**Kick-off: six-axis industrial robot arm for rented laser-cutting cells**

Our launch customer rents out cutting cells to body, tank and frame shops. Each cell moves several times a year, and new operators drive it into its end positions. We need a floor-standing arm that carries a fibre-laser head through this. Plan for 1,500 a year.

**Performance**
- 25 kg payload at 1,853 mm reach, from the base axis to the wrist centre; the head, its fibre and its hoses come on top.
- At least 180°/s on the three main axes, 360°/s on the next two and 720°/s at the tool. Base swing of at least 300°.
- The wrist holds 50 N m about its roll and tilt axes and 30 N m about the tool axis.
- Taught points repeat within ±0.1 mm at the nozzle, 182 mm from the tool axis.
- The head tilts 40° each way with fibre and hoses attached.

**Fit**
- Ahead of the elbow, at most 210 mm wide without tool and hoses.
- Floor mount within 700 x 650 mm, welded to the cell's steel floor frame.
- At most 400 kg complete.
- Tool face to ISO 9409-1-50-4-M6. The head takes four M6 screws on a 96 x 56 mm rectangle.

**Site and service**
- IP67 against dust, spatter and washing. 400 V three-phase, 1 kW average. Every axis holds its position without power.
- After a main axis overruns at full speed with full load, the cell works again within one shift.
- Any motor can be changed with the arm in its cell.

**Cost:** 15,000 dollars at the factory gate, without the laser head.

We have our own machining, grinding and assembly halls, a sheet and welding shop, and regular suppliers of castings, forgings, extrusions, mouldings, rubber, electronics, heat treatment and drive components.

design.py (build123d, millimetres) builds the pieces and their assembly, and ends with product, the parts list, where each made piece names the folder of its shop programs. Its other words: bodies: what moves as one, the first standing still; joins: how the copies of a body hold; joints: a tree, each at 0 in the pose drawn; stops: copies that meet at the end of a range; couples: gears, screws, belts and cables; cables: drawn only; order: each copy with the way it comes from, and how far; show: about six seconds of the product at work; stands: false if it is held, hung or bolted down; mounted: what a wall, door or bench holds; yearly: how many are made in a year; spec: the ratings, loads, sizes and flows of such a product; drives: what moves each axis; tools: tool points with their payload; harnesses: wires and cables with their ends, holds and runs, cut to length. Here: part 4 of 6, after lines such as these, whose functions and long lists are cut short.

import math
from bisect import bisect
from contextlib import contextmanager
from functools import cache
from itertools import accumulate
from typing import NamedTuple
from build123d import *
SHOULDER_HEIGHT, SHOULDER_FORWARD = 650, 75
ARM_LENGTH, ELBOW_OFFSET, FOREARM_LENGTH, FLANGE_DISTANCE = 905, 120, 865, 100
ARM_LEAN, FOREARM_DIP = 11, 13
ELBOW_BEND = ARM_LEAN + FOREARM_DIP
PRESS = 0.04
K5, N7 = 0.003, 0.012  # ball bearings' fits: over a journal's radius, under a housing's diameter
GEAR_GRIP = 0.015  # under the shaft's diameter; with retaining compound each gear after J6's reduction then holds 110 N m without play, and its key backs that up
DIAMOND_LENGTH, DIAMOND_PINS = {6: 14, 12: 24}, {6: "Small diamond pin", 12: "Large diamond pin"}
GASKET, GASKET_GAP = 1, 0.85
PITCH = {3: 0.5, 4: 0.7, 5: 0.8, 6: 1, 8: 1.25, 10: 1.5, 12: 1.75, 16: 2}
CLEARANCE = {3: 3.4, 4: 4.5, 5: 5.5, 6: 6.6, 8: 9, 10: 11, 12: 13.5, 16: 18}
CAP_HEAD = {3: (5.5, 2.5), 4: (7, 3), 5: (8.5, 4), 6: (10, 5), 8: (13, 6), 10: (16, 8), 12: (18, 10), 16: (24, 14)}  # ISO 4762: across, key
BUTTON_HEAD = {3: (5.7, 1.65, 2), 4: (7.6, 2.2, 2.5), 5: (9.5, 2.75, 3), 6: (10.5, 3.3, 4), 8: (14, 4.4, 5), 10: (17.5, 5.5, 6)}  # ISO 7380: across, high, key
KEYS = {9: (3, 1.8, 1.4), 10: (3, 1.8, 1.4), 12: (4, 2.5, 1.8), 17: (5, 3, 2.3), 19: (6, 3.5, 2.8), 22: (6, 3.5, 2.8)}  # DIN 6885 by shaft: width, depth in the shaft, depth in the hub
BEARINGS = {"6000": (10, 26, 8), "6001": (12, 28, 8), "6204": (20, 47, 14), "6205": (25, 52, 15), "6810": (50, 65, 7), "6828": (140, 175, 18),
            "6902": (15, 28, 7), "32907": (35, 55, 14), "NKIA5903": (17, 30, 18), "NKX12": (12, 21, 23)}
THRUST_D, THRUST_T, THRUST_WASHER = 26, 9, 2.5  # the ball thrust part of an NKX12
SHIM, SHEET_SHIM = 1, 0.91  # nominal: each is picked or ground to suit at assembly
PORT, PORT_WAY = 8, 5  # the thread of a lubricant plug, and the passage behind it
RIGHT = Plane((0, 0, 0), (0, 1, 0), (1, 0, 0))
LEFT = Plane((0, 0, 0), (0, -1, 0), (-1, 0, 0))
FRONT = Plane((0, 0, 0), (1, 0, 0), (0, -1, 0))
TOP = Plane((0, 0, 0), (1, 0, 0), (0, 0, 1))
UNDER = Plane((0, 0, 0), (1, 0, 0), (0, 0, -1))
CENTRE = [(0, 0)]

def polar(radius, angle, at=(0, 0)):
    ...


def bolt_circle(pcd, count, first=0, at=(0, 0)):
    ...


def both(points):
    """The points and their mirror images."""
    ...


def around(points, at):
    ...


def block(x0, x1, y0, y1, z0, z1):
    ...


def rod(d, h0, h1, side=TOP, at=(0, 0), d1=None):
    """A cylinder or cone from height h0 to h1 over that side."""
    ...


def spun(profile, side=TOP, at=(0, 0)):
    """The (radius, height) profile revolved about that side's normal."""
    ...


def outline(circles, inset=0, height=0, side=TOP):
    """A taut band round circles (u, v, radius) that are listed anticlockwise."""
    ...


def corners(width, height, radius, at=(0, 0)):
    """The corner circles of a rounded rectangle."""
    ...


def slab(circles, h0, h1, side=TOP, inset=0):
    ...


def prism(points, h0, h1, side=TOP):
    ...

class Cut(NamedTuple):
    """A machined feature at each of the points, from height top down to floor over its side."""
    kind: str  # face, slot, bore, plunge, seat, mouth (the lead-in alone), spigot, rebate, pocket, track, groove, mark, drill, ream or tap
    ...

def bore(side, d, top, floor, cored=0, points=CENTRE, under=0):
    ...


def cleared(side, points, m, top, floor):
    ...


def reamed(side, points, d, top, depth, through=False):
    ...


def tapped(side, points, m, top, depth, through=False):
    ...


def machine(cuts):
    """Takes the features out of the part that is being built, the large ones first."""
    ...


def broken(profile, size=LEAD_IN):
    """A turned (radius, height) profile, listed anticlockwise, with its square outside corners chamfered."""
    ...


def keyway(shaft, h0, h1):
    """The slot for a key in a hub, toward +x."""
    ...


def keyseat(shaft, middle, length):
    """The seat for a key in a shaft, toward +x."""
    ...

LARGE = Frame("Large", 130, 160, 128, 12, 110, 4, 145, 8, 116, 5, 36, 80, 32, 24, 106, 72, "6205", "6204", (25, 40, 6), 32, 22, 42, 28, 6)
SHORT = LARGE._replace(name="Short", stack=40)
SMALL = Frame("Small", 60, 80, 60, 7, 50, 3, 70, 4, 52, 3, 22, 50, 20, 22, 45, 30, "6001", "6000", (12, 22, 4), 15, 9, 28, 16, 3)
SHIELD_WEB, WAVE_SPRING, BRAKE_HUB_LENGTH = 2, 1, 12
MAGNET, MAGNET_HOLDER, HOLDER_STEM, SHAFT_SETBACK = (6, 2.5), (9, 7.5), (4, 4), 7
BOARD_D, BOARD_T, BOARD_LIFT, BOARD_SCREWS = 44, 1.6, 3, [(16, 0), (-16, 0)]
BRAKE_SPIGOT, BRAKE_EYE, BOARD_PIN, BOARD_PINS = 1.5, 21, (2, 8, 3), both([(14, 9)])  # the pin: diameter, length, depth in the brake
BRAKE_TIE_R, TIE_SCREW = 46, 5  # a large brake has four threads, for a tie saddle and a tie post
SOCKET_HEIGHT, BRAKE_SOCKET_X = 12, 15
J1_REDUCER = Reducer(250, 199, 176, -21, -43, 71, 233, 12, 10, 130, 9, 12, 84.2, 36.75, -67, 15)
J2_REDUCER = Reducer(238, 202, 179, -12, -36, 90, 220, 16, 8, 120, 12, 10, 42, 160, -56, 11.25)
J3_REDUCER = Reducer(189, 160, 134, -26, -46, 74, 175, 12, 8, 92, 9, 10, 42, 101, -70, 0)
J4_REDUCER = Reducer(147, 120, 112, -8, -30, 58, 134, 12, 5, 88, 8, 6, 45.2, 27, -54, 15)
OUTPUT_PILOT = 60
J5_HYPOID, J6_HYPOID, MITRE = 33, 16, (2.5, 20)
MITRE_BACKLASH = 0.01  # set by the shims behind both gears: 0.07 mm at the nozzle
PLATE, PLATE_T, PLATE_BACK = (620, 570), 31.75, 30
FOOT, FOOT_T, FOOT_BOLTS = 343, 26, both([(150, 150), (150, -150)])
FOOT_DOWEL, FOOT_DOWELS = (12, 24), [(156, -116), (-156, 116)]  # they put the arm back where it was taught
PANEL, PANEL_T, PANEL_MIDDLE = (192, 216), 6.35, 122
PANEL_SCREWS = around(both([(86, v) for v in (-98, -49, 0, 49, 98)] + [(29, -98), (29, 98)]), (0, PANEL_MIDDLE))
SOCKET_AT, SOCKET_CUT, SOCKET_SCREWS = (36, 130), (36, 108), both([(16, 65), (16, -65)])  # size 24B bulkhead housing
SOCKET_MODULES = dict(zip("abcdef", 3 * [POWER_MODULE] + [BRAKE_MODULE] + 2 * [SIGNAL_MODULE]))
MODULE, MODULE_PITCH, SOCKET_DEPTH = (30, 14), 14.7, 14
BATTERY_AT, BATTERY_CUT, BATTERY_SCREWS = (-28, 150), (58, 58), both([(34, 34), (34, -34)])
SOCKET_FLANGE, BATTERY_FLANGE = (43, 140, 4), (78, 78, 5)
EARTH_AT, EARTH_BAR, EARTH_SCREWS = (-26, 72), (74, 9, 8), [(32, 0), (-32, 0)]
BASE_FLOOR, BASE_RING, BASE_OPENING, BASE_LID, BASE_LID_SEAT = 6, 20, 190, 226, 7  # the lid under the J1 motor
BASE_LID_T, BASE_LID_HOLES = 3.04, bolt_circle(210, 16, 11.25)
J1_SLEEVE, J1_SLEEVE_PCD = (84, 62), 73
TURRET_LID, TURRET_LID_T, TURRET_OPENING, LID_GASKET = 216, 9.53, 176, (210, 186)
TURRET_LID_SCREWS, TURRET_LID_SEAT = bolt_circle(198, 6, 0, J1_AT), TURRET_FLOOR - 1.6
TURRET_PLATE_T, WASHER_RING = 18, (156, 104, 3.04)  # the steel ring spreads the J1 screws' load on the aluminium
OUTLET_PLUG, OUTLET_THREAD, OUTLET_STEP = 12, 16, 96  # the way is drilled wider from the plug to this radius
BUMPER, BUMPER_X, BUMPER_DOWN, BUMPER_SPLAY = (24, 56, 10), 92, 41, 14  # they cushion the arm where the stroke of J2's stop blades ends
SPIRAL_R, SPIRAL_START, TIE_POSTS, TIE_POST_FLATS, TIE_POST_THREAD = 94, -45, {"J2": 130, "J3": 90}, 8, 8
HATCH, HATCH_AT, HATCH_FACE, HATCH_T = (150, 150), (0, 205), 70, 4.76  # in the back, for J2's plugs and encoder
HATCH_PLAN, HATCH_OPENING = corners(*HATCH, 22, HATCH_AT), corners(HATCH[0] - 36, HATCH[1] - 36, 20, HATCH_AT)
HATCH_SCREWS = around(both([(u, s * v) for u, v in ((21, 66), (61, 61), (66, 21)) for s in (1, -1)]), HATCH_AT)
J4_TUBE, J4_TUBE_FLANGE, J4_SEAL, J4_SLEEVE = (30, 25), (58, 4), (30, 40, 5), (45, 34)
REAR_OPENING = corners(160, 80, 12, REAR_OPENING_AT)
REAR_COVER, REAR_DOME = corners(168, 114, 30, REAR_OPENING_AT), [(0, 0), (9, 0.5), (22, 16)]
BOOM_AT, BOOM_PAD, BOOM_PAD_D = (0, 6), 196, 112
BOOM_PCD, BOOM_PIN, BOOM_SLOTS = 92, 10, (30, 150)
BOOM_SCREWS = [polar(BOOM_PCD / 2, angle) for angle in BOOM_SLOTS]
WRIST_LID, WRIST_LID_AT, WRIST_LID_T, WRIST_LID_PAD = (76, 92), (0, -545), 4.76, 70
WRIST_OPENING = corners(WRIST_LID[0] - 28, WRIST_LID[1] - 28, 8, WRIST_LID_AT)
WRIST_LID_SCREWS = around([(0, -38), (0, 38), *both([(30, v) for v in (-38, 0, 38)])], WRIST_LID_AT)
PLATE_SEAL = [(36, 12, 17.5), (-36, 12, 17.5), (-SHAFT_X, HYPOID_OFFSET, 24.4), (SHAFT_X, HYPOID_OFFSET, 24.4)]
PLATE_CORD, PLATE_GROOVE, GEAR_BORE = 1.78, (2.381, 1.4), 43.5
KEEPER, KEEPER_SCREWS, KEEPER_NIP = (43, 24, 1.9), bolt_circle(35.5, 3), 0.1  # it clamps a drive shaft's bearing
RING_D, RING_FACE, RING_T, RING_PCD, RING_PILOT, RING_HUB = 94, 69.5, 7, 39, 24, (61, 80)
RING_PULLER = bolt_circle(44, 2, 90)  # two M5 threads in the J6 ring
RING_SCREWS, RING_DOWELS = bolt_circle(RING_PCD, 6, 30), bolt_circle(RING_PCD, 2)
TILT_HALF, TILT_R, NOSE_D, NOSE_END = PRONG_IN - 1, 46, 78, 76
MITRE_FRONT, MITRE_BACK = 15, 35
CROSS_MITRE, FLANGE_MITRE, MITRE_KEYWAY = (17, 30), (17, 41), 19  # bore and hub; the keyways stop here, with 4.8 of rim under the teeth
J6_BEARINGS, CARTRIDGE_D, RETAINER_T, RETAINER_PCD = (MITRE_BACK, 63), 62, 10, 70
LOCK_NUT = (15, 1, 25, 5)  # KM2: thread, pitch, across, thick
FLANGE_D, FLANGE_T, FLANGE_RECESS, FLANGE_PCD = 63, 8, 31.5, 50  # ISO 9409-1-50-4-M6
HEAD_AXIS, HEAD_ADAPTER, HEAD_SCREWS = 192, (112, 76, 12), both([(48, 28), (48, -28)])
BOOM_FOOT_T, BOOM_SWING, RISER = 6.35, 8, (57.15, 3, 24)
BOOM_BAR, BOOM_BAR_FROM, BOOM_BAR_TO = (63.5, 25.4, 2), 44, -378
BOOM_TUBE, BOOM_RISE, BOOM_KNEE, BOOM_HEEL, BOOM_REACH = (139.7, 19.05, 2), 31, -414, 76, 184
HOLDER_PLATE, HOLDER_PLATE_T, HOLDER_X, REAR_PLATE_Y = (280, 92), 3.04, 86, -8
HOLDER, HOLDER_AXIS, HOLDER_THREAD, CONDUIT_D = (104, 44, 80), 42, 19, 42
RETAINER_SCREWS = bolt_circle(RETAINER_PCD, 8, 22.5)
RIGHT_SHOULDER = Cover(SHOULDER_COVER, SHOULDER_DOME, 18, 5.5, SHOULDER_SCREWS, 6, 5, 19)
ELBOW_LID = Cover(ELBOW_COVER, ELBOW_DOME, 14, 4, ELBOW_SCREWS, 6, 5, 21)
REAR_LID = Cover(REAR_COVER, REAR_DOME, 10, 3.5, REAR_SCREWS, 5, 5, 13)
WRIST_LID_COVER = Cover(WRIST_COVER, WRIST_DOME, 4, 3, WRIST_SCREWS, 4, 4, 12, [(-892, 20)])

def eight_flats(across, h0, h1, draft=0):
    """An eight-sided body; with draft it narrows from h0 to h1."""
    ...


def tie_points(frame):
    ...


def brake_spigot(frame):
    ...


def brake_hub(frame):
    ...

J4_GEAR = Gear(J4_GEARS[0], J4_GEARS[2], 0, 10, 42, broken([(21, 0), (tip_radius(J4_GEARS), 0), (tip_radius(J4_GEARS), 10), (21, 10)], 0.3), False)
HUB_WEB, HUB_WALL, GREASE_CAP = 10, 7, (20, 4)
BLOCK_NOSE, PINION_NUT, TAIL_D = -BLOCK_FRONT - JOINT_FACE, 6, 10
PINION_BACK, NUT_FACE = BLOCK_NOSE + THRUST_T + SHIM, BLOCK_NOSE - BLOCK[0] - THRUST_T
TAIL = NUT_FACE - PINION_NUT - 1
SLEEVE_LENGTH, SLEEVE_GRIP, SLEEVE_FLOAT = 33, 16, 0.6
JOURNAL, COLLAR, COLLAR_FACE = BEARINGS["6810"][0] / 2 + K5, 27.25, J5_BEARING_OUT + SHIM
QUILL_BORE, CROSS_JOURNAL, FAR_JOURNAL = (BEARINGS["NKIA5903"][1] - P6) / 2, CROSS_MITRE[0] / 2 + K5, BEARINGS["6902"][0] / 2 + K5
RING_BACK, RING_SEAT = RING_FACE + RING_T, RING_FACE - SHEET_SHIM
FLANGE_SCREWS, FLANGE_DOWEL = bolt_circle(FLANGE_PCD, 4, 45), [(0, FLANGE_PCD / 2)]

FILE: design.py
ADAPTER_PLAN, ADAPTER_SEAT, ADAPTER_DOWEL = corners(*HEAD_ADAPTER[:2], 8), 5.5, 7
HEAD_ADAPTER_CUTS = [Cut("spigot", UNDER, CENTRE, FLANGE_RECESS - 0.03, 5, 0, 146), reamed(UNDER, [(0, -FLANGE_PCD / 2)], 6, 0, ADAPTER_DOWEL),
                     bore(TOP, 11, HEAD_ADAPTER[2], ADAPTER_SEAT, 0, FLANGE_SCREWS), cleared(TOP, FLANGE_SCREWS, 6, ADAPTER_SEAT, 0),
                     tapped(TOP, HEAD_SCREWS, 6, HEAD_ADAPTER[2], HEAD_ADAPTER[2], through=True)]


def make_head_adapter():
    with BuildPart() as part:
        add(slab(ADAPTER_PLAN, -5, HEAD_ADAPTER[2]))
        machine(HEAD_ADAPTER_CUTS)
    return part.part


PLATE_PLAN = corners(*PLATE, 14, (0, PLATE_BACK))
PLATE_CUTS = [tapped(TOP, FOOT_BOLTS, 16, PLATE_T, PLATE_T, through=True), reamed(TOP, FOOT_DOWELS, FOOT_DOWEL[0], PLATE_T, FOOT_DOWEL[1] / 2)]


def make_floor_plate():
    with BuildPart() as part:
        add(slab(PLATE_PLAN, 0, PLATE_T))
        machine(PLATE_CUTS)
    return part.part


# ---------------------------------------------------------------- sheet pieces and gaskets
def flat_piece(circles, thickness, holes=(), windows=()):
    """A plate with a taut outline, (points, diameter) holes and windows."""
    with BuildPart() as part:
        with BuildSketch():
            add(Face(circles if isinstance(circles, Wire) else outline(circles)))
            for window in windows:
                add(Face(window), mode=Mode.SUBTRACT)
            for points, d in holes:
                with Locations(*points):
                    Circle(d / 2, mode=Mode.SUBTRACT)
        extrude(amount=thickness, dir=(0, 0, 1))
    return part.part


PANEL_PLAN = corners(*PANEL, 8, (0, PANEL_MIDDLE))
LID_HOLES = around(TURRET_LID_SCREWS, (0, -SHOULDER_FORWARD))


def make_connector_plate():
    holes = [(PANEL_SCREWS, 5.5), (around(SOCKET_SCREWS, SOCKET_AT) + around(BATTERY_SCREWS, BATTERY_AT) + around(EARTH_SCREWS, EARTH_AT), 4.5)]
    return flat_piece(PANEL_PLAN, PANEL_T, holes, [outline(corners(*SOCKET_CUT, 2, SOCKET_AT)), outline(corners(*BATTERY_CUT, 2, BATTERY_AT))])


def make_washer_ring():
    outside, inside, thick = WASHER_RING
    return flat_piece(Wire.make_circle(outside / 2), thick, [(CENTRE, inside), (bolt_circle(J1_REDUCER.output_pcd, J1_REDUCER.output_screws), CLEARANCE[12])])


TURRET_LID_CUT = cleared(TOP, LID_HOLES, 5, TURRET_LID_T, 0)


def make_turret_lid():
    return flat_piece(Wire.make_circle(TURRET_LID / 2), TURRET_LID_T, [(LID_HOLES, TURRET_LID_CUT.d)])


def make_wrist_lid():
    return flat_piece(corners(*WRIST_LID, 8, WRIST_LID_AT), WRIST_LID_T, [(WRIST_LID_SCREWS, 4.5)])


def make_base_lid():
    return flat_piece(Wire.make_circle(BASE_LID / 2), BASE_LID_T, [(BASE_LID_HOLES, 5.5)])


def make_arm_hatch():
    return flat_piece(HATCH_PLAN, HATCH_T, [(HATCH_SCREWS, 5.5)])


def make_bearing_keeper():
    return flat_piece(Wire.make_circle(KEEPER[0] / 2), KEEPER[2], [(CENTRE, KEEPER[1]), (KEEPER_SCREWS, CLEARANCE[3])])


def make_ring_shim():
    return flat_piece(Wire.make_circle(COLLAR), SHEET_SHIM, [(CENTRE, RING_PILOT + 0.5), (RING_SCREWS + RING_DOWELS, CLEARANCE[6])])


def make_nose_shim():
    return flat_piece(Wire.make_circle(NOSE_D / 2), SHEET_SHIM, [(CENTRE, CARTRIDGE_D + 0.5), (RETAINER_SCREWS, CLEARANCE[3])])


def cover_gasket(cover, width):
    return flat_piece(outline(cover.circles, 0.3), GASKET, [(cover.points, CLEARANCE[cover.screw])], [outline(cover.circles, width)])


def make_shoulder_gasket():
    return cover_gasket(RIGHT_SHOULDER, 19)


def make_elbow_gasket():
    return cover_gasket(ELBOW_LID, 18)


def make_rear_gasket():
    return flat_piece(outline(REAR_COVER, 0.3), GASKET, [(REAR_LID.points, 5.5)], [outline(REAR_OPENING)])


def make_wrist_gasket():
    return cover_gasket(WRIST_LID_COVER, 12)


def make_lid_gasket():
    return flat_piece(Wire.make_circle(LID_GASKET[0] / 2), GASKET, [(LID_HOLES, 5.5)], [Wire.make_circle(LID_GASKET[1] / 2)])


def make_wrist_lid_gasket():
    return flat_piece(corners(*WRIST_LID, 8, WRIST_LID_AT), GASKET, [(WRIST_LID_SCREWS, 4.5)], [outline(WRIST_OPENING)])


def make_panel_gasket():
    return flat_piece(PANEL_PLAN, GASKET, [(PANEL_SCREWS, 5.5)], [outline(corners(PANEL[0] - 36, PANEL[1] - 36, 10, (0, PANEL_MIDDLE)))])


def make_base_gasket():
    return flat_piece(Wire.make_circle(BASE_LID / 2), GASKET, [(BASE_LID_HOLES, 5.5)], [Wire.make_circle(BASE_OPENING / 2)])


def make_hatch_gasket():
    return flat_piece(HATCH_PLAN, GASKET, [(HATCH_SCREWS, 5.5)], [outline(HATCH_OPENING)])


def make_socket_gasket():
    return flat_piece(corners(*SOCKET_FLANGE), GASKET, [(SOCKET_SCREWS, 4.5)], [outline(corners(*SOCKET_CUT, 2))])


def make_battery_gasket():
    return flat_piece(corners(*BATTERY_FLANGE), GASKET, [(BATTERY_SCREWS, 4.5)], [outline(corners(*BATTERY_CUT, 2))])


def make_bumper():
    return flat_piece(corners(*BUMPER[:2], 6), BUMPER[2])


# ---------------------------------------------------------------- conduit boom
def swing_slot(angle):
    """The slot in which a clamp screw lets the boom be turned."""
    r, w, at = BOOM_PCD / 2, 4.5, lambda radius, turn: polar(radius, angle + turn)
    swing = BOOM_SWING - math.degrees((w - 4) / r)
    cap = lambda s: polar(w, angle + s * (swing + 90), at(r, s * swing))
    return Wire([Edge.make_three_point_arc(at(r + w, -swing), at(r + w, 0), at(r + w, swing)),
                 Edge.make_three_point_arc(at(r + w, swing), cap(1), at(r - w, swing)),
                 Edge.make_three_point_arc(at(r - w, swing), at(r - w, 0), at(r - w, -swing)),
                 Edge.make_three_point_arc(at(r - w, -swing), cap(-1), at(r + w, -swing))])


def make_boom_foot():
    return flat_piece(Wire.make_circle(BOOM_PAD_D / 2), BOOM_FOOT_T, [(CENTRE, BOOM_PIN + 0.25)], [swing_slot(angle) for angle in BOOM_SLOTS])


def make_boom_riser():
    with BuildPart() as part:
        with BuildSketch():
            Circle(RISER[0] / 2)
            Circle(RISER[0] / 2 - RISER[1], mode=Mode.SUBTRACT)
        extrude(amount=RISER[2])
    return part.part

def box_tube(sizes, length, mitre=0):
    """A length of box section along z; its end at z = 0 is bevelled by mitre."""
    width, height, wall = sizes
    with BuildPart() as part:
        with BuildSketch(Plane.XY.offset(-height)):
            RectangleRounded(width, height, 2 * wall)
            RectangleRounded(width - 2 * wall, height - 2 * wall, wall, mode=Mode.SUBTRACT)
        extrude(amount=length + height)
        split(bisect_by=Plane.XY.rotated((mitre, 0, 0)))
    return part.part


def make_boom_bar():
    return box_tube(BOOM_BAR, BOOM_BAR_FROM - BOOM_BAR_TO)


def make_boom_heel():
    return box_tube(BOOM_TUBE, BOOM_HEEL, BOOM_RISE / 2)


def make_boom_tube():
    return box_tube(BOOM_TUBE, BOOM_REACH, BOOM_RISE / 2)


def make_holder_plate():
    access = around(BOOM_SCREWS, (0, -REAR_PLATE_Y))  # for the clamp screws and their driver
    return flat_piece(corners(*HOLDER_PLATE, 3), HOLDER_PLATE_T, [(both([(HOLDER_X, 0)]), 9), (both([(130, 32), (130, -32)]), 5.5), (access, 18)])


# ---------------------------------------------------------------- standard parts and bought units
def hexagon(across, h0, h1, side=TOP, at=(0, 0)):
    return prism([polar(across / math.sqrt(3), 60 * k, at) for k in range(6)], h0, h1, side)


def tube(outside, inside, h0, h1, chamfer=0):
    profile = [(inside / 2, h0), (outside / 2, h0), (outside / 2, h1), (inside / 2, h1)]
    return spun(broken(profile, chamfer) if chamfer else profile)


def shank(m, length):
    return [(0, -length), (m / 2, -length), (m / 2, 0)]


def make_cap_screw(m, length):
    across, key = CAP_HEAD[m]
    return spun([*shank(m, length), (across / 2, 0), (across / 2, 0.9 * m), (across / 2 - 0.1 * m, m), (0, m)]) - hexagon(key, 0.45 * m, m + 1)


def make_button_screw(m, length):
    across, high, key = BUTTON_HEAD[m]
    return spun([*shank(m, length), (across / 2, 0), (across / 2, 0.15 * high), (0.45 * across, 0.4 * high), (0.33 * across, 0.8 * high),
                 (0.65 * key, high), (0, high)]) - hexagon(key, 0.35 * high, high + 1)


def make_plug(m):
    return rod(m, -m, 0) - hexagon(m / 2, -0.39 * m, 1)


def make_nut(m):
    across, high = {4: (7, 3.2), 12: (18, PINION_NUT)}[m]
    return hexagon(across, 0, high) - rod(m, -1, high + 1)


def make_lock_nut():
    thread, _, across, thick = LOCK_NUT
    return tube(across, thread, 0, thick, 0.4).cut(*[block(across / 2 - 2, across, -2, 2, -1, thick + 1).rotate(Axis.Z, 90 * k) for k in range(4)])


def make_dowel(d, length):
    return spun(broken([(0, 0), (d / 2, 0), (d / 2, length), (0, length)], 0.1 * d))


def make_key(width, length):
    """It lies on x = 0, about z = 0."""
    return slab([(0, s * (length - width) / 2, width / 2) for s in (1, -1)], 0, width, RIGHT)


def make_bearing_ring(name, outer):
    """The outer ring includes the balls or rollers; where one ring floats on its seat, the balls' groove is drawn."""
    bore_d, outside, width = BEARINGS[name]
    split_d = bore_d + (0.45 if name == "32907" else 0.32) * (outside - bore_d)
    ring = tube(outside, split_d + 0.1, 0, width, 0.3) if outer else tube(split_d, bore_d, 0, width, 0.3)
    if name not in ("6810", "6828"):
        return ring
    balls = Pos(0, 0, width / 2) * Solid.make_torus((bore_d + outside) / 4, 0.14 * (outside - bore_d) + 0.05 * (not outer))
    return ring + balls if outer else ring - balls


def make_lip_seal(shaft, outside, width):
    """Its closed back lies on z = 0, and its open side looks toward the lubricant."""
    r, R = shaft / 2, outside / 2
    return spun([(r + 1.2, 0), (R, 0), (R, width), (R - 1.3, width), (R - 1.3, 1.4), (r + 2, 1.4),
                 (r + 1.4, 0.8 * width), (r + 0.6, 0.8 * width), (r - 0.1, 0.6 * width)])


def make_o_ring(bore_d, cord):
    return Solid.make_torus((bore_d + cord) / 2, cord / 2)


def make_plate_o_ring():
    """As it lies in its groove, about its middle."""
    path = outline(PLATE_SEAL)
    return Solid.sweep(Face(Wire.make_circle(PLATE_CORD / 2, Plane(path @ 0, z_dir=path % 0))), path)


def stator_socket(frame):
    """The middle of the mouth of the power socket, which faces the rear."""
    return -4, frame.flats / 2 + SOCKET_HEIGHT / 2, -frame.front - 22


def brake_socket(frame):
    """The same for the brake; it stands beside the power lead."""
    return BRAKE_SOCKET_X, frame.flats / 2 + 4, frame.back + frame.brake - 14


def make_stator(frame):
    rear, coil = -frame.front - frame.stack, 0.42 * frame.rear
    with BuildPart() as part:
        add(eight_flats(frame.flats - 1, rear, -frame.front))
        add([rod(frame.cavity - 0.02, rear - 2, -frame.front + 2), rod(frame.cavity - 3, rear - coil, -frame.front + coil)])
        add(block(-12, 4, frame.flats / 2 - 1, frame.flats / 2 + SOCKET_HEIGHT, stator_socket(frame)[2], -frame.front - 2))
        add([rod(frame.air_gap, rear - 20, 0), *[rod(CLEARANCE[frame.tie_screw], rear - 1, 0, at=p) for p in tie_points(frame)]], mode=Mode.SUBTRACT)
    return part.part


def make_rotor(frame):
    return tube(frame.air_gap - 1, frame.body, -frame.front - frame.stack, -frame.front)


def tie_head(frame):
    """How deep the tie screws' heads lie in the brake."""
    return frame.tie_screw + 1


def brake_boss(frame):
    """The radius of the disc's hub."""
    return brake_hub(frame) / 2 + KEYS[brake_hub(frame)][2] + 2


def brake_threads(frame):
    """In its rear face: place and size."""
    return [(p, 3) for p in BOARD_SCREWS] + [(p, TIE_SCREW) for p in bolt_circle(2 * BRAKE_TIE_R, 4)] * (frame is not SMALL)


def make_brake(frame):
    """z = 0 is its rear face."""
    hub_r, disc_r, (x, y, z), top = brake_boss(frame) + 0.6, 0.33 * frame.flats + 1, brake_socket(frame), frame.brake
    spigot, nose, wall = brake_spigot(frame) / 2 - 0.01, top + BRAKE_SPIGOT, top - BRAKE_HUB_LENGTH - 1
    with BuildPart() as part:
        add(spun([(BRAKE_EYE / 2, 0), (frame.flats / 2, 0), (frame.flats / 2, top), (spigot, top), (spigot, nose - 0.4), (spigot - 0.4, nose), (hub_r, nose),
                  (hub_r, top - 3), (disc_r, top - 3), (disc_r, top - 7), (hub_r, top - 7), (hub_r, wall), (BRAKE_EYE / 2, wall)]))
        add(block(x - 5, x + 5, frame.flats / 2 - 6, y + 4, z - frame.back, top - 1))
        for p in tie_points(frame):
            add([rod(CLEARANCE[frame.tie_screw], -1, top + 1, at=p), rod(CAP_HEAD[frame.tie_screw][0] + 0.5, -1, tie_head(frame), at=p)],
                mode=Mode.SUBTRACT)
        add([rod(m, -1, m + 4, at=p) for p, m in brake_threads(frame)], mode=Mode.SUBTRACT)
        add([rod(BOARD_PIN[0], -BOARD_PIN[2], 1, UNDER, p) for p in BOARD_PINS], mode=Mode.SUBTRACT)
    return part.part


def make_brake_disc(frame):
    r, boss, top = brake_hub(frame) / 2, brake_boss(frame), frame.brake
    back, rim = top - BRAKE_HUB_LENGTH, 0.33 * frame.flats
    return spun([(r, back), (boss, back), (boss, top - 6.8), (rim, top - 6.8), (rim, top - 3.2), (boss, top - 3.2),
                 (boss, top), (r, top)]) - keyway(brake_hub(frame), back, top)


def o_ring_height(drive):
    return drive.flange_bottom - 6


def make_reducer_case(drive):
    r, bore_r, rear, groove = drive.spigot / 2 - 0.015, drive.carrier / 2 + 0.5, drive.case_end, o_ring_height(drive)
    front = [(r, drive.flange_top), (r, -6), (bore_r, -6)] if drive.flange_top < -10 else [(bore_r, drive.flange_top)]
    profile = [(bore_r, rear), (r - 1, rear), (r, rear + 1), (r, groove - 1.4), (r - 1.6, groove - 1.4),
               (r - 1.6, groove + 1.4), (r, groove + 1.4), (r, drive.flange_bottom),
               (drive.outside / 2 - 0.2, drive.flange_bottom), (drive.outside / 2 - 0.2, drive.flange_top), *front]
    return spun(profile).cut(*[rod(CLEARANCE[drive.case_screw], -99, 0, at=p) for p in drive.case_points])


def output_points(drive):
    return bolt_circle(drive.output_pcd, drive.output_screws, 22.5 if drive.output_screws == 8 else 0)


def output_threads(drive):
    m = drive.output_screw
    return [{"male": False, "d": m, "pitch": PITCH[m], "from": [*p, 0], "to": [*p, -2 * m]} for p in output_points(drive)]


def input_collar(drive, play=0):
    """The cam on the input sleeve of a hollow reducer, which runs in the output part."""
    return tube(drive.hollow + 12 + 2 * play, drive.hollow - 4, -44 - play, -32 + play)


def make_reducer_output(drive, pilot=0):
    """pilot: the height of a spigot on the output face, or minus the depth of the recess in a solid reducer."""
    r, hollow, fit = drive.carrier / 2 - 0.015, drive.hollow / 2, OUTPUT_PILOT / 2 - 0.01 * (pilot > 0)
    centre = [(fit, 0), (fit, pilot), (hollow, pilot)] if pilot else [(hollow, 0)]
    holes = [rod(drive.output_screw, -2 * drive.output_screw, 1, at=p) for p in output_points(drive)]
    return spun([(hollow, -drive.length), (r, -drive.length), (r, -0.8), (r - 0.8, 0), *centre]).cut(*holes, *[input_collar(drive, 0.1)] * (pilot >= 0))


def make_input_gear():
    length = LARGE.shaft_length + 0.5
    return tube(J2_REDUCER.hollow - 2, LARGE.shaft, 0, length) - keyway(LARGE.shaft, 0, length)


J1_SLEEVE_END, J4_SLEEVE_END = -80, -76


def make_j1_input_sleeve():
    return (tube(J1_SLEEVE[0] - 0.02, J1_SLEEVE[1], J1_SLEEVE_END, -20) + input_collar(J1_REDUCER)).cut(*[rod(5, J1_SLEEVE_END - 1, J1_SLEEVE_END + 11, at=p)
            for p in bolt_circle(J1_SLEEVE_PCD, 6)])


def make_j4_input_sleeve():
    r, seat_r, step = J4_SLEEVE[0] / 2, (J4_GEAR.bore + PRESS) / 2, J4_SLEEVE_END + 11
    return spun([(J4_SLEEVE[1] / 2, J4_SLEEVE_END), (seat_r, J4_SLEEVE_END), (seat_r, step), (r, step),
                 (r, -4), (J4_SLEEVE[1] / 2, -4)]) + input_collar(J4_REDUCER)


def make_hypoid_ring(keyed):
    rim = [(RING_D / 2 - 13, RING_FACE), (RING_D / 2, RING_FACE), (RING_D / 2, RING_BACK - 1), (RING_D / 2 - 1, RING_BACK)]
    if keyed:
        r, hub_r = CROSS_JOURNAL - GEAR_GRIP / 2, CROSS_MITRE[1] / 2
        return spun([(r, RING_HUB[0]), (hub_r, RING_HUB[0]), (hub_r, RING_FACE), *rim, (hub_r, RING_BACK),
                     (hub_r, RING_HUB[1]), (r, RING_HUB[1])]).cut(keyway(CROSS_MITRE[0], *RING_HUB), *[rod(5, 0, 99, at=p) for p in RING_PULLER])
    return spun([(RING_PILOT / 2, RING_FACE), *rim[1:],
                 (RING_PILOT / 2, RING_BACK)]).cut(*[rod(d, 0, 99, at=p) for d, points in ((5.5, RING_SCREWS), (6, RING_DOWELS)) for p in points])


PINION_KEY = TAIL - SLEEVE_GRIP / 2


def make_hypoid_pinion():
    """Its hardened shank is the needles' raceway."""
    end, tail = TAIL - SLEEVE_GRIP, TAIL_D / 2 - 0.01
    return spun([(0, end), (tail, end), (tail, TAIL), (6, TAIL), (6, PINION_BACK), (9.5, PINION_BACK), (9.5, PINION_BACK + 3), (7.75, PINION_BACK + 3),
                 (6.5, PINION_BACK + 16), (0, PINION_BACK + 16)]) - keyseat(TAIL_D, PINION_KEY, 12)


def make_thrust_bearing(fixed):
    """An NKX12, with z = 0 on the face of its housing: the needle ring with the balls, or the shaft washer."""
    (bore_d, outside, width), race = BEARINGS["NKX12"], THRUST_T - THRUST_WASHER
    if not fixed:
        return tube(THRUST_D, bore_d + 0.03, race, THRUST_T, 0.3)
    r = bore_d / 2 + 0.02
    return spun(broken([(r, THRUST_T - width), (outside / 2, THRUST_T - width), (outside / 2, 0),
                        (THRUST_D / 2, 0), (THRUST_D / 2, race - 0.05), (r, race - 0.05)], 0.3))


def make_mitre_gear(shaft, hub_d):
    """Straight teeth, involute on the back cone, that run toward z = 0; one lies on +x."""
    (module, teeth), toe, lean = MITRE, 0.68, math.sqrt(0.5)
    pitch, r = module * teeth / 2, shaft / 2 + K5 - GEAR_GRIP / 2
    cone = pitch / lean
    involute = lambda radius: math.tan(a := math.acos(min(cone * math.cos(math.radians(20)) / radius, 1))) - a
    half = lambda radius: (math.pi * module - MITRE_BACKLASH) / (4 * cone) + involute(cone) - involute(radius)
    radii = [cone + k * module for k in (-1.4, -0.8, -0.4, 0, 0.35, 0.7, 1)]
    flank = [(radius * math.cos(half(radius)) - cone, radius * math.sin(half(radius))) for radius in radii]  # height over the pitch cone, half width
    heel = [Vector(pitch + h * lean, s * w, pitch - h * lean) for s in (1, -1) for h, w in flank[::s]]
    tooth = Solid.make_loft([Wire.make_polygon([p * k for p in heel]) for k in (toe, 1)], ruled=True)
    root = pitch - 1.25 * module * lean, pitch + 1.25 * module * lean
    blank = spun([(r, MITRE_FRONT), (MITRE_FRONT - 1.5, MITRE_FRONT), (root[0] * (toe - 0.01), root[1] * (toe - 0.01)), (root[0] * 1.01, root[1] * 1.01),
                  (root[0] - 1, root[1] + 1.5), (hub_d / 2, root[1] + 1.5), (hub_d / 2, MITRE_BACK), (r, MITRE_BACK)])
    return blank.fuse(*[tooth.rotate(Axis.Z, k * 360 / teeth) for k in range(teeth)]) - keyway(shaft, MITRE_KEYWAY + 1, MITRE_BACK)


SADDLE = (15, 22, 12)


def make_tie_saddle():
    return block(-SADDLE[0] / 2, SADDLE[0] / 2, -SADDLE[1] / 2, SADDLE[1] / 2, 0, SADDLE[2]).cut(rod(CLEARANCE[TIE_SCREW], -1, 4), rod(10, 3, SADDLE[2] + 1))


def make_tie_post(length):
    return hexagon(TIE_POST_FLATS, 0, length).fuse(rod(TIE_SCREW, -TIE_POST_THREAD, 0)).cut(rod(TIE_SCREW, length - TIE_POST_THREAD - 2, length + 1))


MODULE_AT = {name: (0, ((len(SOCKET_MODULES) - 1) / 2 - k) * MODULE_PITCH) for k, name in enumerate(SOCKET_MODULES)}


def module_contacts(name):
    """Where they stand in the socket, row by row."""
    count, row, _ = SOCKET_MODULES[name]
    return around([(MODULE[0] * ((k % row + 0.5) / row - 0.5), MODULE[1] * (0.5 - (k // row + 0.5) / math.ceil(count / row))) for k in range(count)], MODULE_AT[name])


def make_panel_socket():
    """Six contact modules in their frame and bulkhead housing; z = 0 lies on the plate."""
    housing = slab(corners(*SOCKET_FLANGE), 0, 5).fuse(slab(corners(36, 116, 4), 5, 29), slab(corners(SOCKET_CUT[0] - 2, SOCKET_CUT[1] - 2, 3), -SOCKET_DEPTH, 0))
    housing = housing.cut(slab(corners(MODULE[0] + 2, 104, 2), 14, 30), *[rod(4.5, -1, 6, at=p) for p in SOCKET_SCREWS])
    modules = [slab(corners(*MODULE, 1, at), 14, 27).cut(*[rod(SOCKET_MODULES[name][2], 17, 28, at=p) for p in module_contacts(name)]) for name, at in MODULE_AT.items()]
    return housing.fuse(*modules)


def make_battery_box():
    body = slab(corners(*BATTERY_FLANGE), 0, 4).fuse(slab(corners(56, 56, 5), -54, 14))
    return body.cut(*[rod(4.5, -1, 5, at=p) for p in BATTERY_SCREWS])


def make_earth_bar():
    long, wide, high = EARTH_BAR
    return block(-long / 2, long / 2, -wide / 2, wide / 2, 0, high).cut(*[rod(4.5, -1, high + 1, at=p) for p in EARTH_SCREWS])


def make_conduit_holder():
    width, depth, height = HOLDER
    with BuildPart() as part:
        with BuildSketch(Plane.XZ):
            with BuildLine():
                Polyline((width / 2 - 4, height - 14), (width / 2, 0), (-width / 2, 0), (4 - width / 2, height - 14))
                ThreePointArc((4 - width / 2, height - 14), (0, height), (width / 2 - 4, height - 14))
            make_face()
        extrude(amount=depth / 2, both=True)
        add(rod(CONDUIT_D + 18, -depth / 2 - 9, depth / 2 + 9, FRONT, (0, HOLDER_AXIS)))
        add([block(s * (width / 2 - 1) - 3, s * (width / 2 - 1) + 3, -9, 9, 8, 58) for s in (1, -1)])
        add(block(-width, width, -depth, depth, HOLDER_AXIS - 0.5, HOLDER_AXIS + 0.5)
            - block(-width, width, 1 - depth / 2, depth / 2 - 1, 0, height) - rod(CONDUIT_D + 18, -depth, depth, FRONT, (0, HOLDER_AXIS)), mode=Mode.SUBTRACT)  # the seam of its halves
        add([rod(CONDUIT_D + 0.4, -depth, depth, FRONT, (0, HOLDER_AXIS)), rod(8, -1, HOLDER_THREAD)], mode=Mode.SUBTRACT)
    return part.part


def make_conduit_latch():
    """The steel toggle that shuts a holder."""
    x = HOLDER[0] / 2 + 2
    with BuildPart() as part:
        add(slab(corners(26, 60, 3, (0, 40)), x, x + 1.5, RIGHT))
        add([rod(6, -15, 15, FRONT, (x + 3.5, 16)), block(x + 1, x + 6, -4, 4, 44, 54)])
    return part.part


# The laser head, about the wrist centre; its beam points down.
HEAD_BACK = FLANGE_DISTANCE + HEAD_ADAPTER[2]
BEAM, HEAD_HALF, HEAD_TOP, HEAD_BOTTOM, HEAD_MOTOR_AT = (0, -HEAD_AXIS), 37, 88, -88, (-22, -138)
FIBRE_TOP, NOZZLE_TIP = 276, -182
HEAD_FRONT, GAS_BLOCK = HEAD_AXIS + HEAD_HALF, HEAD_HALF + 11
HEAD_LID_SCREWS, HEAD_SEAMS = both([(30, 80), (30, 39)]), (-20, -42, -63)


def make_head_body():
    with BuildPart() as part:
        add(slab(ADAPTER_PLAN, HEAD_BACK, HEAD_BACK + 8, FRONT))
        add(slab(corners(2 * HEAD_HALF, 2 * HEAD_HALF, 4, BEAM), HEAD_BOTTOM, HEAD_TOP))
        add([block(-HEAD_HALF - 1, HEAD_HALF + 1, -HEAD_FRONT - 1, 1.5 - HEAD_FRONT, z - 0.75, z + 0.75) for z in HEAD_SEAMS], mode=Mode.SUBTRACT)
        add(block(-HEAD_HALF + 3, HEAD_HALF - 3, -HEAD_AXIS + HEAD_HALF - 1, -HEAD_BACK - 7, -66, 42))
        add(block(-HEAD_HALF - 6, -HEAD_HALF + 1, -HEAD_AXIS - 20, -HEAD_AXIS + 34, 44, 84))  # terminal box
        add(block(-HEAD_HALF - 3, -HEAD_HALF + 1, -HEAD_AXIS - 18, -HEAD_AXIS + 10, -58, 36))  # window drawer
        add(rod(4, HEAD_HALF, HEAD_HALF + 4, LEFT, (HEAD_AXIS + 5, 25)))  # its lamp
        add(slab(corners(20, 32, 5, (10 - GAS_BLOCK, -HEAD_AXIS - 4)), HEAD_BOTTOM, -64))  # gas inlet
        add(slab(corners(2 * HEAD_HALF - 4, 54, 2, (0, 59.5)), HEAD_FRONT - 1, HEAD_FRONT + 2, FRONT))  # front lid
        add(block(-33, -29, -HEAD_FRONT - 4, 1 - HEAD_FRONT, -58, -46))  # the lens drawer's pull
        add(slab(corners(32, 11, 1, (0, -53)), HEAD_FRONT - 1, HEAD_FRONT + 1, FRONT), mode=Mode.SUBTRACT)
        for points, top in ((HEAD_LID_SCREWS, HEAD_FRONT + 2), (both([(30, -31), (13, -31)]), HEAD_FRONT)):  # sunk screws, and the four that centre the lens
            add([rod(7, top - 3, top + 1, FRONT, p) for p in points], mode=Mode.SUBTRACT)
            add([rod(5.5, top - 4, top - 0.3, FRONT, p) - hexagon(2.5, top - 2, top, FRONT, p) for p in points])
        add([rod(6.6, HEAD_BACK - 1, HEAD_BACK + 9, FRONT, p) for p in HEAD_SCREWS], mode=Mode.SUBTRACT)
    return part.part


def make_head_nozzle():
    with BuildPart() as part:
        add(spun([(30, NOZZLE_TIP + 2), (42, NOZZLE_TIP + 2), (42, -167), (46, -167), (46, -154), (42, -154), (42, -104), (45, -102), (45, HEAD_BOTTOM),
                  (0, HEAD_BOTTOM), (0, -104), (34, -104), (34, -154), (30, -154)], TOP, BEAM))
        add([block(-50, -36, -HEAD_AXIS - 12, -HEAD_AXIS + 10, -136, -102), block(-52, -30, -HEAD_AXIS + 14, -HEAD_AXIS + 30, -100, HEAD_BOTTOM)])  # height sensor and its socket
        add(Pos(*BEAM) * Rot(0, 0, -12) * block(-24, 24, -60, 60, -150, -105), mode=Mode.SUBTRACT)
        add(spun([(0, NOZZLE_TIP), (3, NOZZLE_TIP), (9, -150), (11, -138), (22, -134), (22, -116), (10, -114), (10, -103), (0, -103)], TOP, BEAM))
    return part.part


def make_head_collimator():
    return spun([(0, HEAD_TOP), (20, HEAD_TOP), (20, 112), (22, 112), (22, 150), (15, 150), (15, 176), (9, 176), (9, 191), (11, 191),
                 (11, FIBRE_TOP - 8), (9, FIBRE_TOP - 8), (9, FIBRE_TOP), (0, FIBRE_TOP)], TOP, BEAM)


def make_head_motor():
    return slab(corners(40, 32, 4, HEAD_MOTOR_AT), 42, 96)


def make_head_motor_cap():
    return slab(corners(52, 34, 6, HEAD_MOTOR_AT), 96, 116)


# Elbow fittings on the head: foot, the way it stands out, how far, the way the hose leaves, size.
HEAD_FITTINGS = {"gas": ((-GAS_BLOCK, -HEAD_AXIS - 4, -77), (-1, 0, 0), 27, (0, 0, 1), 18), "water in": ((-11, -HEAD_AXIS, 197), (-1, 0, 0), 11, (0, 0, -1), 8),
                 "water out": ((11, -HEAD_AXIS, 197), (1, 0, 0), 11, (0, 0, -1), 8), "optics in": ((0, -HEAD_AXIS - 22, 122), (0, -1, 0), 12, (0, 0, 1), 12),
                 "optics out": ((22, -HEAD_AXIS, 123), (1, 0, 0), 16, (1, 0, 0), 12), "body in": ((HEAD_HALF, -HEAD_AXIS - 8, 66), (1, 0, 0), 16, (0, 0, 1), 9),
                 "body out": ((HEAD_HALF, -HEAD_AXIS - 8, -30), (1, 0, 0), 16, (0, 0, 1), 9),
                 "purge": ((HEAD_HALF, -HEAD_AXIS - 8, -60), (1, 0, 0), 9, (1, 0, 0), 12),
                 "air": ((42, -HEAD_AXIS, -173), (1, 0, 0), 11, (0, 0, -1), 12)}


def fitting_mouth(name):
    foot, out, reach, way, size = HEAD_FITTINGS[name]
    return Vector(foot) + Vector(out) * reach + Vector(way) * (size * (0.6 if out == way else 2.2))


def make_head_fitting(name):
    foot, out, reach, way, size = HEAD_FITTINGS[name]
    knee = Vector(foot) + Vector(out) * reach
    stem, spout = Plane(foot, z_dir=out), Plane(knee, z_dir=way)
    return Solid.make_cylinder(0.36 * size, reach, stem).fuse(hexagon(size, reach - size / 2, reach + size / 2, Plane((0, 0, 0), z_dir=out)).moved(Pos(foot)),
                                                              Solid.make_cylinder(0.42 * size, (fitting_mouth(name) - knee).length, spout)).clean()


BASE = Pos(0, 0, PLATE_T)
TURRET = BASE * Pos(0, -SHOULDER_FORWARD, SHOULDER_HEIGHT)
ARM = TURRET * Rot(-ARM_LEAN, 0, 0)
FORK = ARM * Pos(0, 0, ARM_LENGTH)
ELBOW = FORK * Rot(ELBOW_BEND, 0, 0)
FORE = ELBOW * Pos(0, 0, ELBOW_OFFSET)
HAND = FORE * Pos(0, -FOREARM_LENGTH, 0) * Rot(-FOREARM_DIP, 0, 0)
BOOM = ELBOW * Pos(*BOOM_AT, BOOM_PAD)
OVER = Rot(180, 0, 0)


def on(side, height, at=(0, 0), spin=0):
    return side.location * Pos(*at, height) * Rot(0, 0, spin)


def point(frame, *p):
    return [round(v, 3) for v in (frame * Pos(*p)).position]


def way(frame, *v):
    return [round(c, 5) for c in (frame * Pos(*(v or (0, 0, 1)))).position - frame.position]


# ---------------------------------------------------------------- the list of pieces
YELLOW, DARK, STEEL, BLACK = "#e6c11e paint", "#3b3f3b paint", "steel", "blackened steel"
A356, GEAR_STEEL, SHAFT_STEEL, SHEET, NITRILE = "aluminium A356", "case-hardening steel 16MnCr5", "alloy steel 42CrMo4", "mild steel S235", "rubber NBR"
PIECES, SHAPES = {}, {}


def made(material, finish, *names):
    for name in names:
        folder = name.lower().replace(" ", "_")
        PIECES[name], SHAPES[name] = {"folder": folder, "material": material, "finish": finish}, globals()["make_" + folder]


def bought(name, sold_as, shape, *sizes, **facts):
    PIECES[name], SHAPES[name] = {"bought": sold_as, **facts}, lambda: shape(*sizes)
    return name


made("cast iron", DARK, "Base")
made(SHEET, "#74787a paint", "Floor plate")
made(SHEET, DARK, "Connector plate", "Base lid")
made(A356, YELLOW, "Turret", "Lower arm", "Elbow housing", "Forearm", "Wrist body", "Tilt housing", "Right shoulder cover",
     "Left shoulder cover", "Elbow cover", "Rear cover", "Wrist cover")
made("aluminium 5052-H32", YELLOW, "Turret lid", "Wrist lid", "Arm hatch")
made(A356, "black paint", "Large front shield", "Small front shield", "Large rear shield", "Small rear shield")
made(A356, "aluminium", "J2 adapter", "J3 adapter")
made("ductile iron", BLACK, "J2 hub", "J3 hub", "J2 trunnion", "J3 trunnion")
made(SHAFT_STEEL, STEEL, "Large motor shaft", "Short motor shaft", "Small motor shaft", "Drive shaft", "Cross shaft", "Coupling sleeve", "J5 hub", "J6 quill")
made(SHAFT_STEEL, BLACK, "Tool flange")
made("steel C45", BLACK, "J1 cable tube", "J4 cable tube", "Flange spacer", "Cross spacer", "Bearing retainer", "Stop pin", "Stop dog")
made("acetal (POM)", "white plastic", "J1 tube liner", "J4 tube liner")
made("PA6", "white plastic", "Trunnion liner")
made(GEAR_STEEL, STEEL, "J1 pinion", "Centre gear", "J4 pinion", "J4 gear", "Wrist pinion", "Wrist gear")
made("aluminium 6061-T6", "aluminium", "Pinion block", "Wrist motor plate", "Head adapter")
made("brass C360", "brass", "Magnet holder")
made(SHEET, STEEL, "Bearing keeper")
made("stainless steel 304", "stainless steel", "Ring shim", "Nose shim")
made("PBT-GF30", "#c0281e plastic", "Encoder cap")
made("FR4", "green", "Encoder board")
made(NITRILE, "black rubber", "Shoulder gasket", "Elbow gasket", "Rear gasket", "Wrist gasket", "Lid gasket", "Wrist lid gasket", "Panel gasket", "Bumper",
     "Base gasket", "Hatch gasket", "Socket gasket", "Battery gasket")
made(SHAFT_STEEL, BLACK, "Barrel dog")
made(SHEET, "zinc steel", "Washer ring", "Boom foot", "Boom riser", "Boom bar", "Boom heel", "Boom tube", "Holder plate")
made(SHAFT_STEEL, STEEL, *DIAMOND_PINS.values())
made(SHEET, "zinc steel", "J2 stop blade", "J3 stop blade")

# At 1.2 N m/A or less, a winding gives 363 V at most between lines at 5000 rpm. The small one has 1 N m/A, and gives 351 V at 5800 rpm, which J6 needs while J5 turns.
for frame, rating, stator_g, rotor_g in ((LARGE, "2.5 kW, 12 N m at 10 A", 5200, 1900), (SHORT, "1.4 kW, 7 N m at 5.8 A", 2800, 950),
                                         (SMALL, "600 W, 1.6 N m at 1.6 A", 720, 190)):
    motor_kit = f"frameless servo motor 400 V {rating}, top speed {5800 if frame is SMALL else 5000} rpm"
    bought(f"{frame.name} stator", motor_kit, make_stator, frame, finish="black paint", material="electrical steel", grams=stator_g)
    bought(f"{frame.name} rotor", motor_kit, make_rotor, frame, finish=STEEL, material="steel", grams=rotor_g)
for frame, rating, body_g, disc_g in ((LARGE, "18 N m 20 W", 1400, 150), (SMALL, "2 N m 7 W", 260, 30)):
    brake_kit = f"spring-applied holding brake 90 V {rating}"
    bought(f"{frame.name} brake", brake_kit, make_brake, frame, finish=BLACK, material="steel", grams=body_g,
           threads=[{"male": False, "d": m, "pitch": PITCH[m], "from": [*p, 0], "to": [*p, m + 4]} for p, m in brake_threads(frame)])
    bought(f"{frame.name} brake disc", brake_kit, make_brake_disc, frame, finish=STEEL, material="steel", grams=disc_g)
    across = BEARINGS[frame.rear_bearing][1]
    bought(f"{frame.name} wave spring", f"bearing preload wave washer for {across} housing, free height 2.5", tube, across - 0.5, across - 6,
           0, WAVE_SPRING, finish=STEEL, material="spring steel", grams=round(across / 25, 1))
bought("Grease cap", "sealing cap {}x{} NBR".format(*GREASE_CAP), rod, GREASE_CAP[0], 0, GREASE_CAP[1], finish="black rubber", material="rubber NBR", grams=3)
bought("Encoder magnet", "MAGNET 6x2.5", rod, MAGNET[0], 0, MAGNET[1])
bought("Board spacer", "spacer 3.2x6x3", tube, 6, 3.2, 0, BOARD_LIFT, finish="white plastic", material="PA6", grams=0.1)

REDUCERS = {"J1": (J1_REDUCER, "hollow cycloidal reducer 1176 N m 36.75:1 with outer seals and main bearings for 3920 N m", 8400, 10300, 0),
            "J2": (J2_REDUCER, "cycloidal reducer 1600 N m 160:1 with outer seals and main bearings", 5000, 14000, -5),
            "J3": (J3_REDUCER, "cycloidal reducer 784 N m 101:1 with outer seals and main bearings", 3600, 5400, -5),
            "J4": (J4_REDUCER, "hollow cycloidal reducer 98 N m 27:1 with outer seals and crossed-roller main bearings for 1160 N m", 1900, 3300, 3.5)}
for axis, (drive, sold_as, case_g, output_g, pilot) in REDUCERS.items():
    bought(f"{axis} reducer case", sold_as, make_reducer_case, drive, finish=BLACK, material="steel", grams=case_g)
    bought(f"{axis} reducer output", sold_as, make_reducer_output, drive, pilot, finish=STEEL, material="steel", grams=output_g, threads=output_threads(drive))
    bought(f"{axis} O-ring", f"ORING {drive.spigot - 3.2:g}x2", make_o_ring, drive.spigot - 3.2, 2)
bought("J1 reducer input", REDUCERS["J1"][1], make_j1_input_sleeve, finish=STEEL, material="steel", grams=1150,
       threads=[{"male": False, "d": 5, "pitch": 0.8, "from": [*p, J1_SLEEVE_END], "to": [*p, J1_SLEEVE_END + 11]} for p in bolt_circle(J1_SLEEVE_PCD, 6)])
for axis in ("J2", "J3"):
    bought(f"{axis} reducer input", REDUCERS[axis][1], make_input_gear, finish=STEEL, material="steel", grams=280)
bought("J4 reducer input", REDUCERS["J4"][1], make_j4_input_sleeve, finish=STEEL, material="steel", grams=400)
for axis, ratio in (("J5", J5_HYPOID), ("J6", J6_HYPOID)):  # lapped pairs from a gear maker; their teeth are not drawn
    hypoid_set = f"hypoid reducer set {ratio}:1, ring and pinion"
    bought(f"{axis} hypoid ring", hypoid_set, make_hypoid_ring, axis == "J6", finish=STEEL, material="hardened steel", grams=360,
           threads=[{"male": False, "d": 5, "pitch": PITCH[5], "from": [*p, RING_BACK], "to": [*p, RING_FACE]} for p in RING_PULLER if axis == "J6"])
    bought(f"{axis} hypoid pinion", hypoid_set, make_hypoid_pinion, finish=STEEL, material="hardened steel", grams=100,
           threads=[{"male": True, "d": 12, "pitch": 1, "from": [0, 0, NUT_FACE + 1], "to": [0, 0, TAIL]}])
for part, fixed, grams in (("inner", False, 8), ("outer", True, 30)):
    bought(f"Bearing NKX12 {part}", "needle roller and thrust ball bearing NKX12 12x21x23", make_thrust_bearing,
           fixed, finish=STEEL, material="bearing steel", grams=grams)
# The mitre gears come from the same gear maker, ground as a pair, with hubs and bores finished to order.
for name, sizes, grams in (("Cross mitre gear", CROSS_MITRE, 130), ("Flange mitre gear", FLANGE_MITRE, 175)):
    bought(name, f"mitre gear module 2.5, 20 teeth, carburised and ground, matched for zero backlash, bore {sizes[0]} keyed",
           make_mitre_gear, *sizes, finish=STEEL, material="hardened steel", grams=grams)
bought("Flange lock nut", "self-locking shaft nut M15x1, KM2 size", make_lock_nut, finish=STEEL, material="steel", grams=10,
       threads=[{"male": False, "d": LOCK_NUT[0], "pitch": LOCK_NUT[1], "from": [0, 0, 0], "to": [0, 0, LOCK_NUT[3]]}])
bought("Pinion nut", "self-locking adjusting nut M12x1", make_nut, 12, finish=STEEL, material="steel", grams=8,
       threads=[{"male": False, "d": 12, "pitch": 1, "from": [0, 0, 0], "to": [0, 0, PINION_NUT]}])
bought("Plate O-ring", f"O-ring {outline(PLATE_SEAL).length / math.pi - PLATE_CORD:.0f}x{PLATE_CORD} NBR", make_plate_o_ring,
       finish="black rubber", material="rubber NBR", grams=1.3)
for name, m in (("Lubricant plug", PORT), ("Outlet plug", OUTLET_PLUG)):
    bought(name, f"ISO4026 M{m}x{m}", make_plug, m)
bought("Earth bar", "earth terminal bar, 9 ways", make_earth_bar, finish="brass", material="brass", grams=38)
bought("Tie saddle", "cable tie mount 22x15x12, screwed", make_tie_saddle, finish="white plastic", material="PA6", grams=2)
for axis, length in TIE_POSTS.items():
    bought(f"{axis} tie post", f"hexagon standoff M{TIE_SCREW}x{length}, male and female", make_tie_post, length, finish="zinc steel", material="steel",
           grams=round(0.43 * length), threads=[{"male": male, "d": TIE_SCREW, "pitch": PITCH[TIE_SCREW], "from": [0, 0, z], "to": [0, 0, z - depth]}
                                                for male, z, depth in ((True, 0, TIE_POST_THREAD), (False, length, TIE_POST_THREAD + 2))])
bought("Panel socket", "heavy-duty modular socket 24B with earthed hinged frame: 3 Han E modules (6 contacts, 500 V 16 A), 1 Han DD module (12 contacts, 250 V 10 A), "
       "2 high-density modules (25 contacts, 50 V 4 A)", make_panel_socket, finish="grey paint", material="aluminium", grams=450)
bought("Battery box", "sealed panel battery box with 4 alkaline C cells, 6 V, and a 0.5 A resettable fuse",
       make_battery_box, finish="black plastic", material="ABS", grams=360)
bought("Conduit holder", "conduit holder 36 with ball sleeve", make_conduit_holder, finish="#2a2a2c plastic", material="PA6", grams=210,
       threads=[{"male": False, "d": 8, "pitch": 1.25, "from": [0, 0, 0], "to": [0, 0, HOLDER_THREAD]}])
bought("Conduit latch", PIECES["Conduit holder"]["bought"], make_conduit_latch, finish="stainless steel", material="stainless steel", grams=25)
LASER_HEAD = "fibre-laser cutting head with height axis"
bought("Head body", LASER_HEAD, make_head_body, finish="aluminium", material="aluminium", grams=3200)
bought("Head nozzle", LASER_HEAD, make_head_nozzle, finish="#6b5a48 paint", material="stainless steel", grams=1100)
bought("Head collimator", LASER_HEAD, make_head_collimator, finish="stainless steel", material="stainless steel", grams=700)
bought("Head motor", LASER_HEAD, make_head_motor, finish="black paint", material="aluminium", grams=350)
bought("Head motor cap", LASER_HEAD, make_head_motor_cap, finish="#c0281e plastic", material="PBT", grams=40)
for name in HEAD_FITTINGS:
    bought(f"Head {name} fitting", LASER_HEAD, make_head_fitting, name, finish="nickel", material="brass", grams=round(0.009 * HEAD_FITTINGS[name][-1] ** 3))

# ---------------------------------------------------------------- building it: each copy, its body and its step
# Every screw and nut is set in thread-locking sealant, which also closes the threads that run through a wall. Machined joints without a gasket or an O-ring
# (motor flanges, adapters, hubs, trunnions, cable tubes, the nose, the forearm's two ends) are closed with flange sealant. Neither is listed as a join
PLACES, BODIES, JOINS, STEPS = {}, {"base": []}, [], [[]]


def copy_of(piece, body, place):
    PLACES.setdefault(piece, []).append(place)
    BODIES.setdefault(body, []).append(name := f"{piece}-{len(PLACES[piece])}")
    return name


def step(names, direction, travel):
    STEPS[-1].append({"put": names, "from": direction, "travel": travel} if STEPS[-1] else {"put": names})
    return names


def aside(names, *path):
    """The copy of the last step takes these moves, listed from its place outward."""
    STEPS[-1][-1] = {"put": names, "path": list(path)}
    return names[0]


def fit(piece, body, place, travel=60, come=(0, 0, 1), **joins):
    """One copy, which comes from that way of its own frame; press="Copy-1" and the like join it."""
    name, = step([copy_of(piece, body, place)], way(place, *come), travel)
    JOINS.extend([name, other, how] for how, other in joins.items())
    return name


@contextmanager
def group(name, direction, travel):
    """What is fitted inside is built on the bench, and then put in as one."""
    STEPS.append([])
    yield
    steps = STEPS.pop()
    STEPS[-1].append({"group": name, "steps": steps})
    first = all("group" in s for s in STEPS[-1])
    STEPS[-1].append({"put": ["@" + name]} if first else {"put": ["@" + name], "from": direction, "travel": travel})


def screws(m, length, body, place, points=CENTRE, button=False, finish=BLACK):
    kind, standard, shape = ("Button screw", "ISO7380", make_button_screw) if button else ("Screw" if finish == BLACK else "Plated screw",
            "ISO4762", make_cap_screw)
    piece = bought(f"{kind} M{m}x{length}", f"{standard} M{m}x{length}", shape, m, length, finish="zinc steel" if button else finish)
    return step([copy_of(piece, body, place * Pos(*p[:2])) for p in points], way(place), length + 2)


def tie_screws(m, length, body, place, points):
    piece = bought(f"Tie screw M{m}x{length}", f"socket-head motor tie screw M{m}x{length} 8.8", make_cap_screw, m, length,
                   finish=BLACK, material="steel", grams=round(0.0064 * m * m * length, 1),
                   threads=[{"male": True, "d": m, "pitch": PITCH[m], "from": [0, 0, 0], "to": [0, 0, -length]}])
    step([copy_of(piece, body, place * Pos(*p)) for p in points], way(place), length + 2)


def washer(inside, outside, thick, body, place, kind="Washer", travel=20):
    return fit(bought(f"{kind} {inside:g}x{outside:g}", f"{kind.lower()} {inside:g}x{outside:g}x{thick:g}", tube, outside, inside, 0, thick, finish=STEEL,
                      material="steel", grams=round(0.0062 * thick * (outside ** 2 - inside ** 2), 1)), body, place, travel)


def end_screw(m, body, place, sizes=None):
    """A washer and a screw that hold a gear on the end of its shaft; sizes: the washer's diameter and thickness, and the screw's length."""
    outside, thick, length = sizes or {3: (13, 1.5, 8), 4: (16, 1.5, 10), 6: (28, 3, 16)}[m]
    washer(m + 0.3, outside, thick, body, place)
    screws(m, length, body, place * Pos(0, 0, thick), button=True)
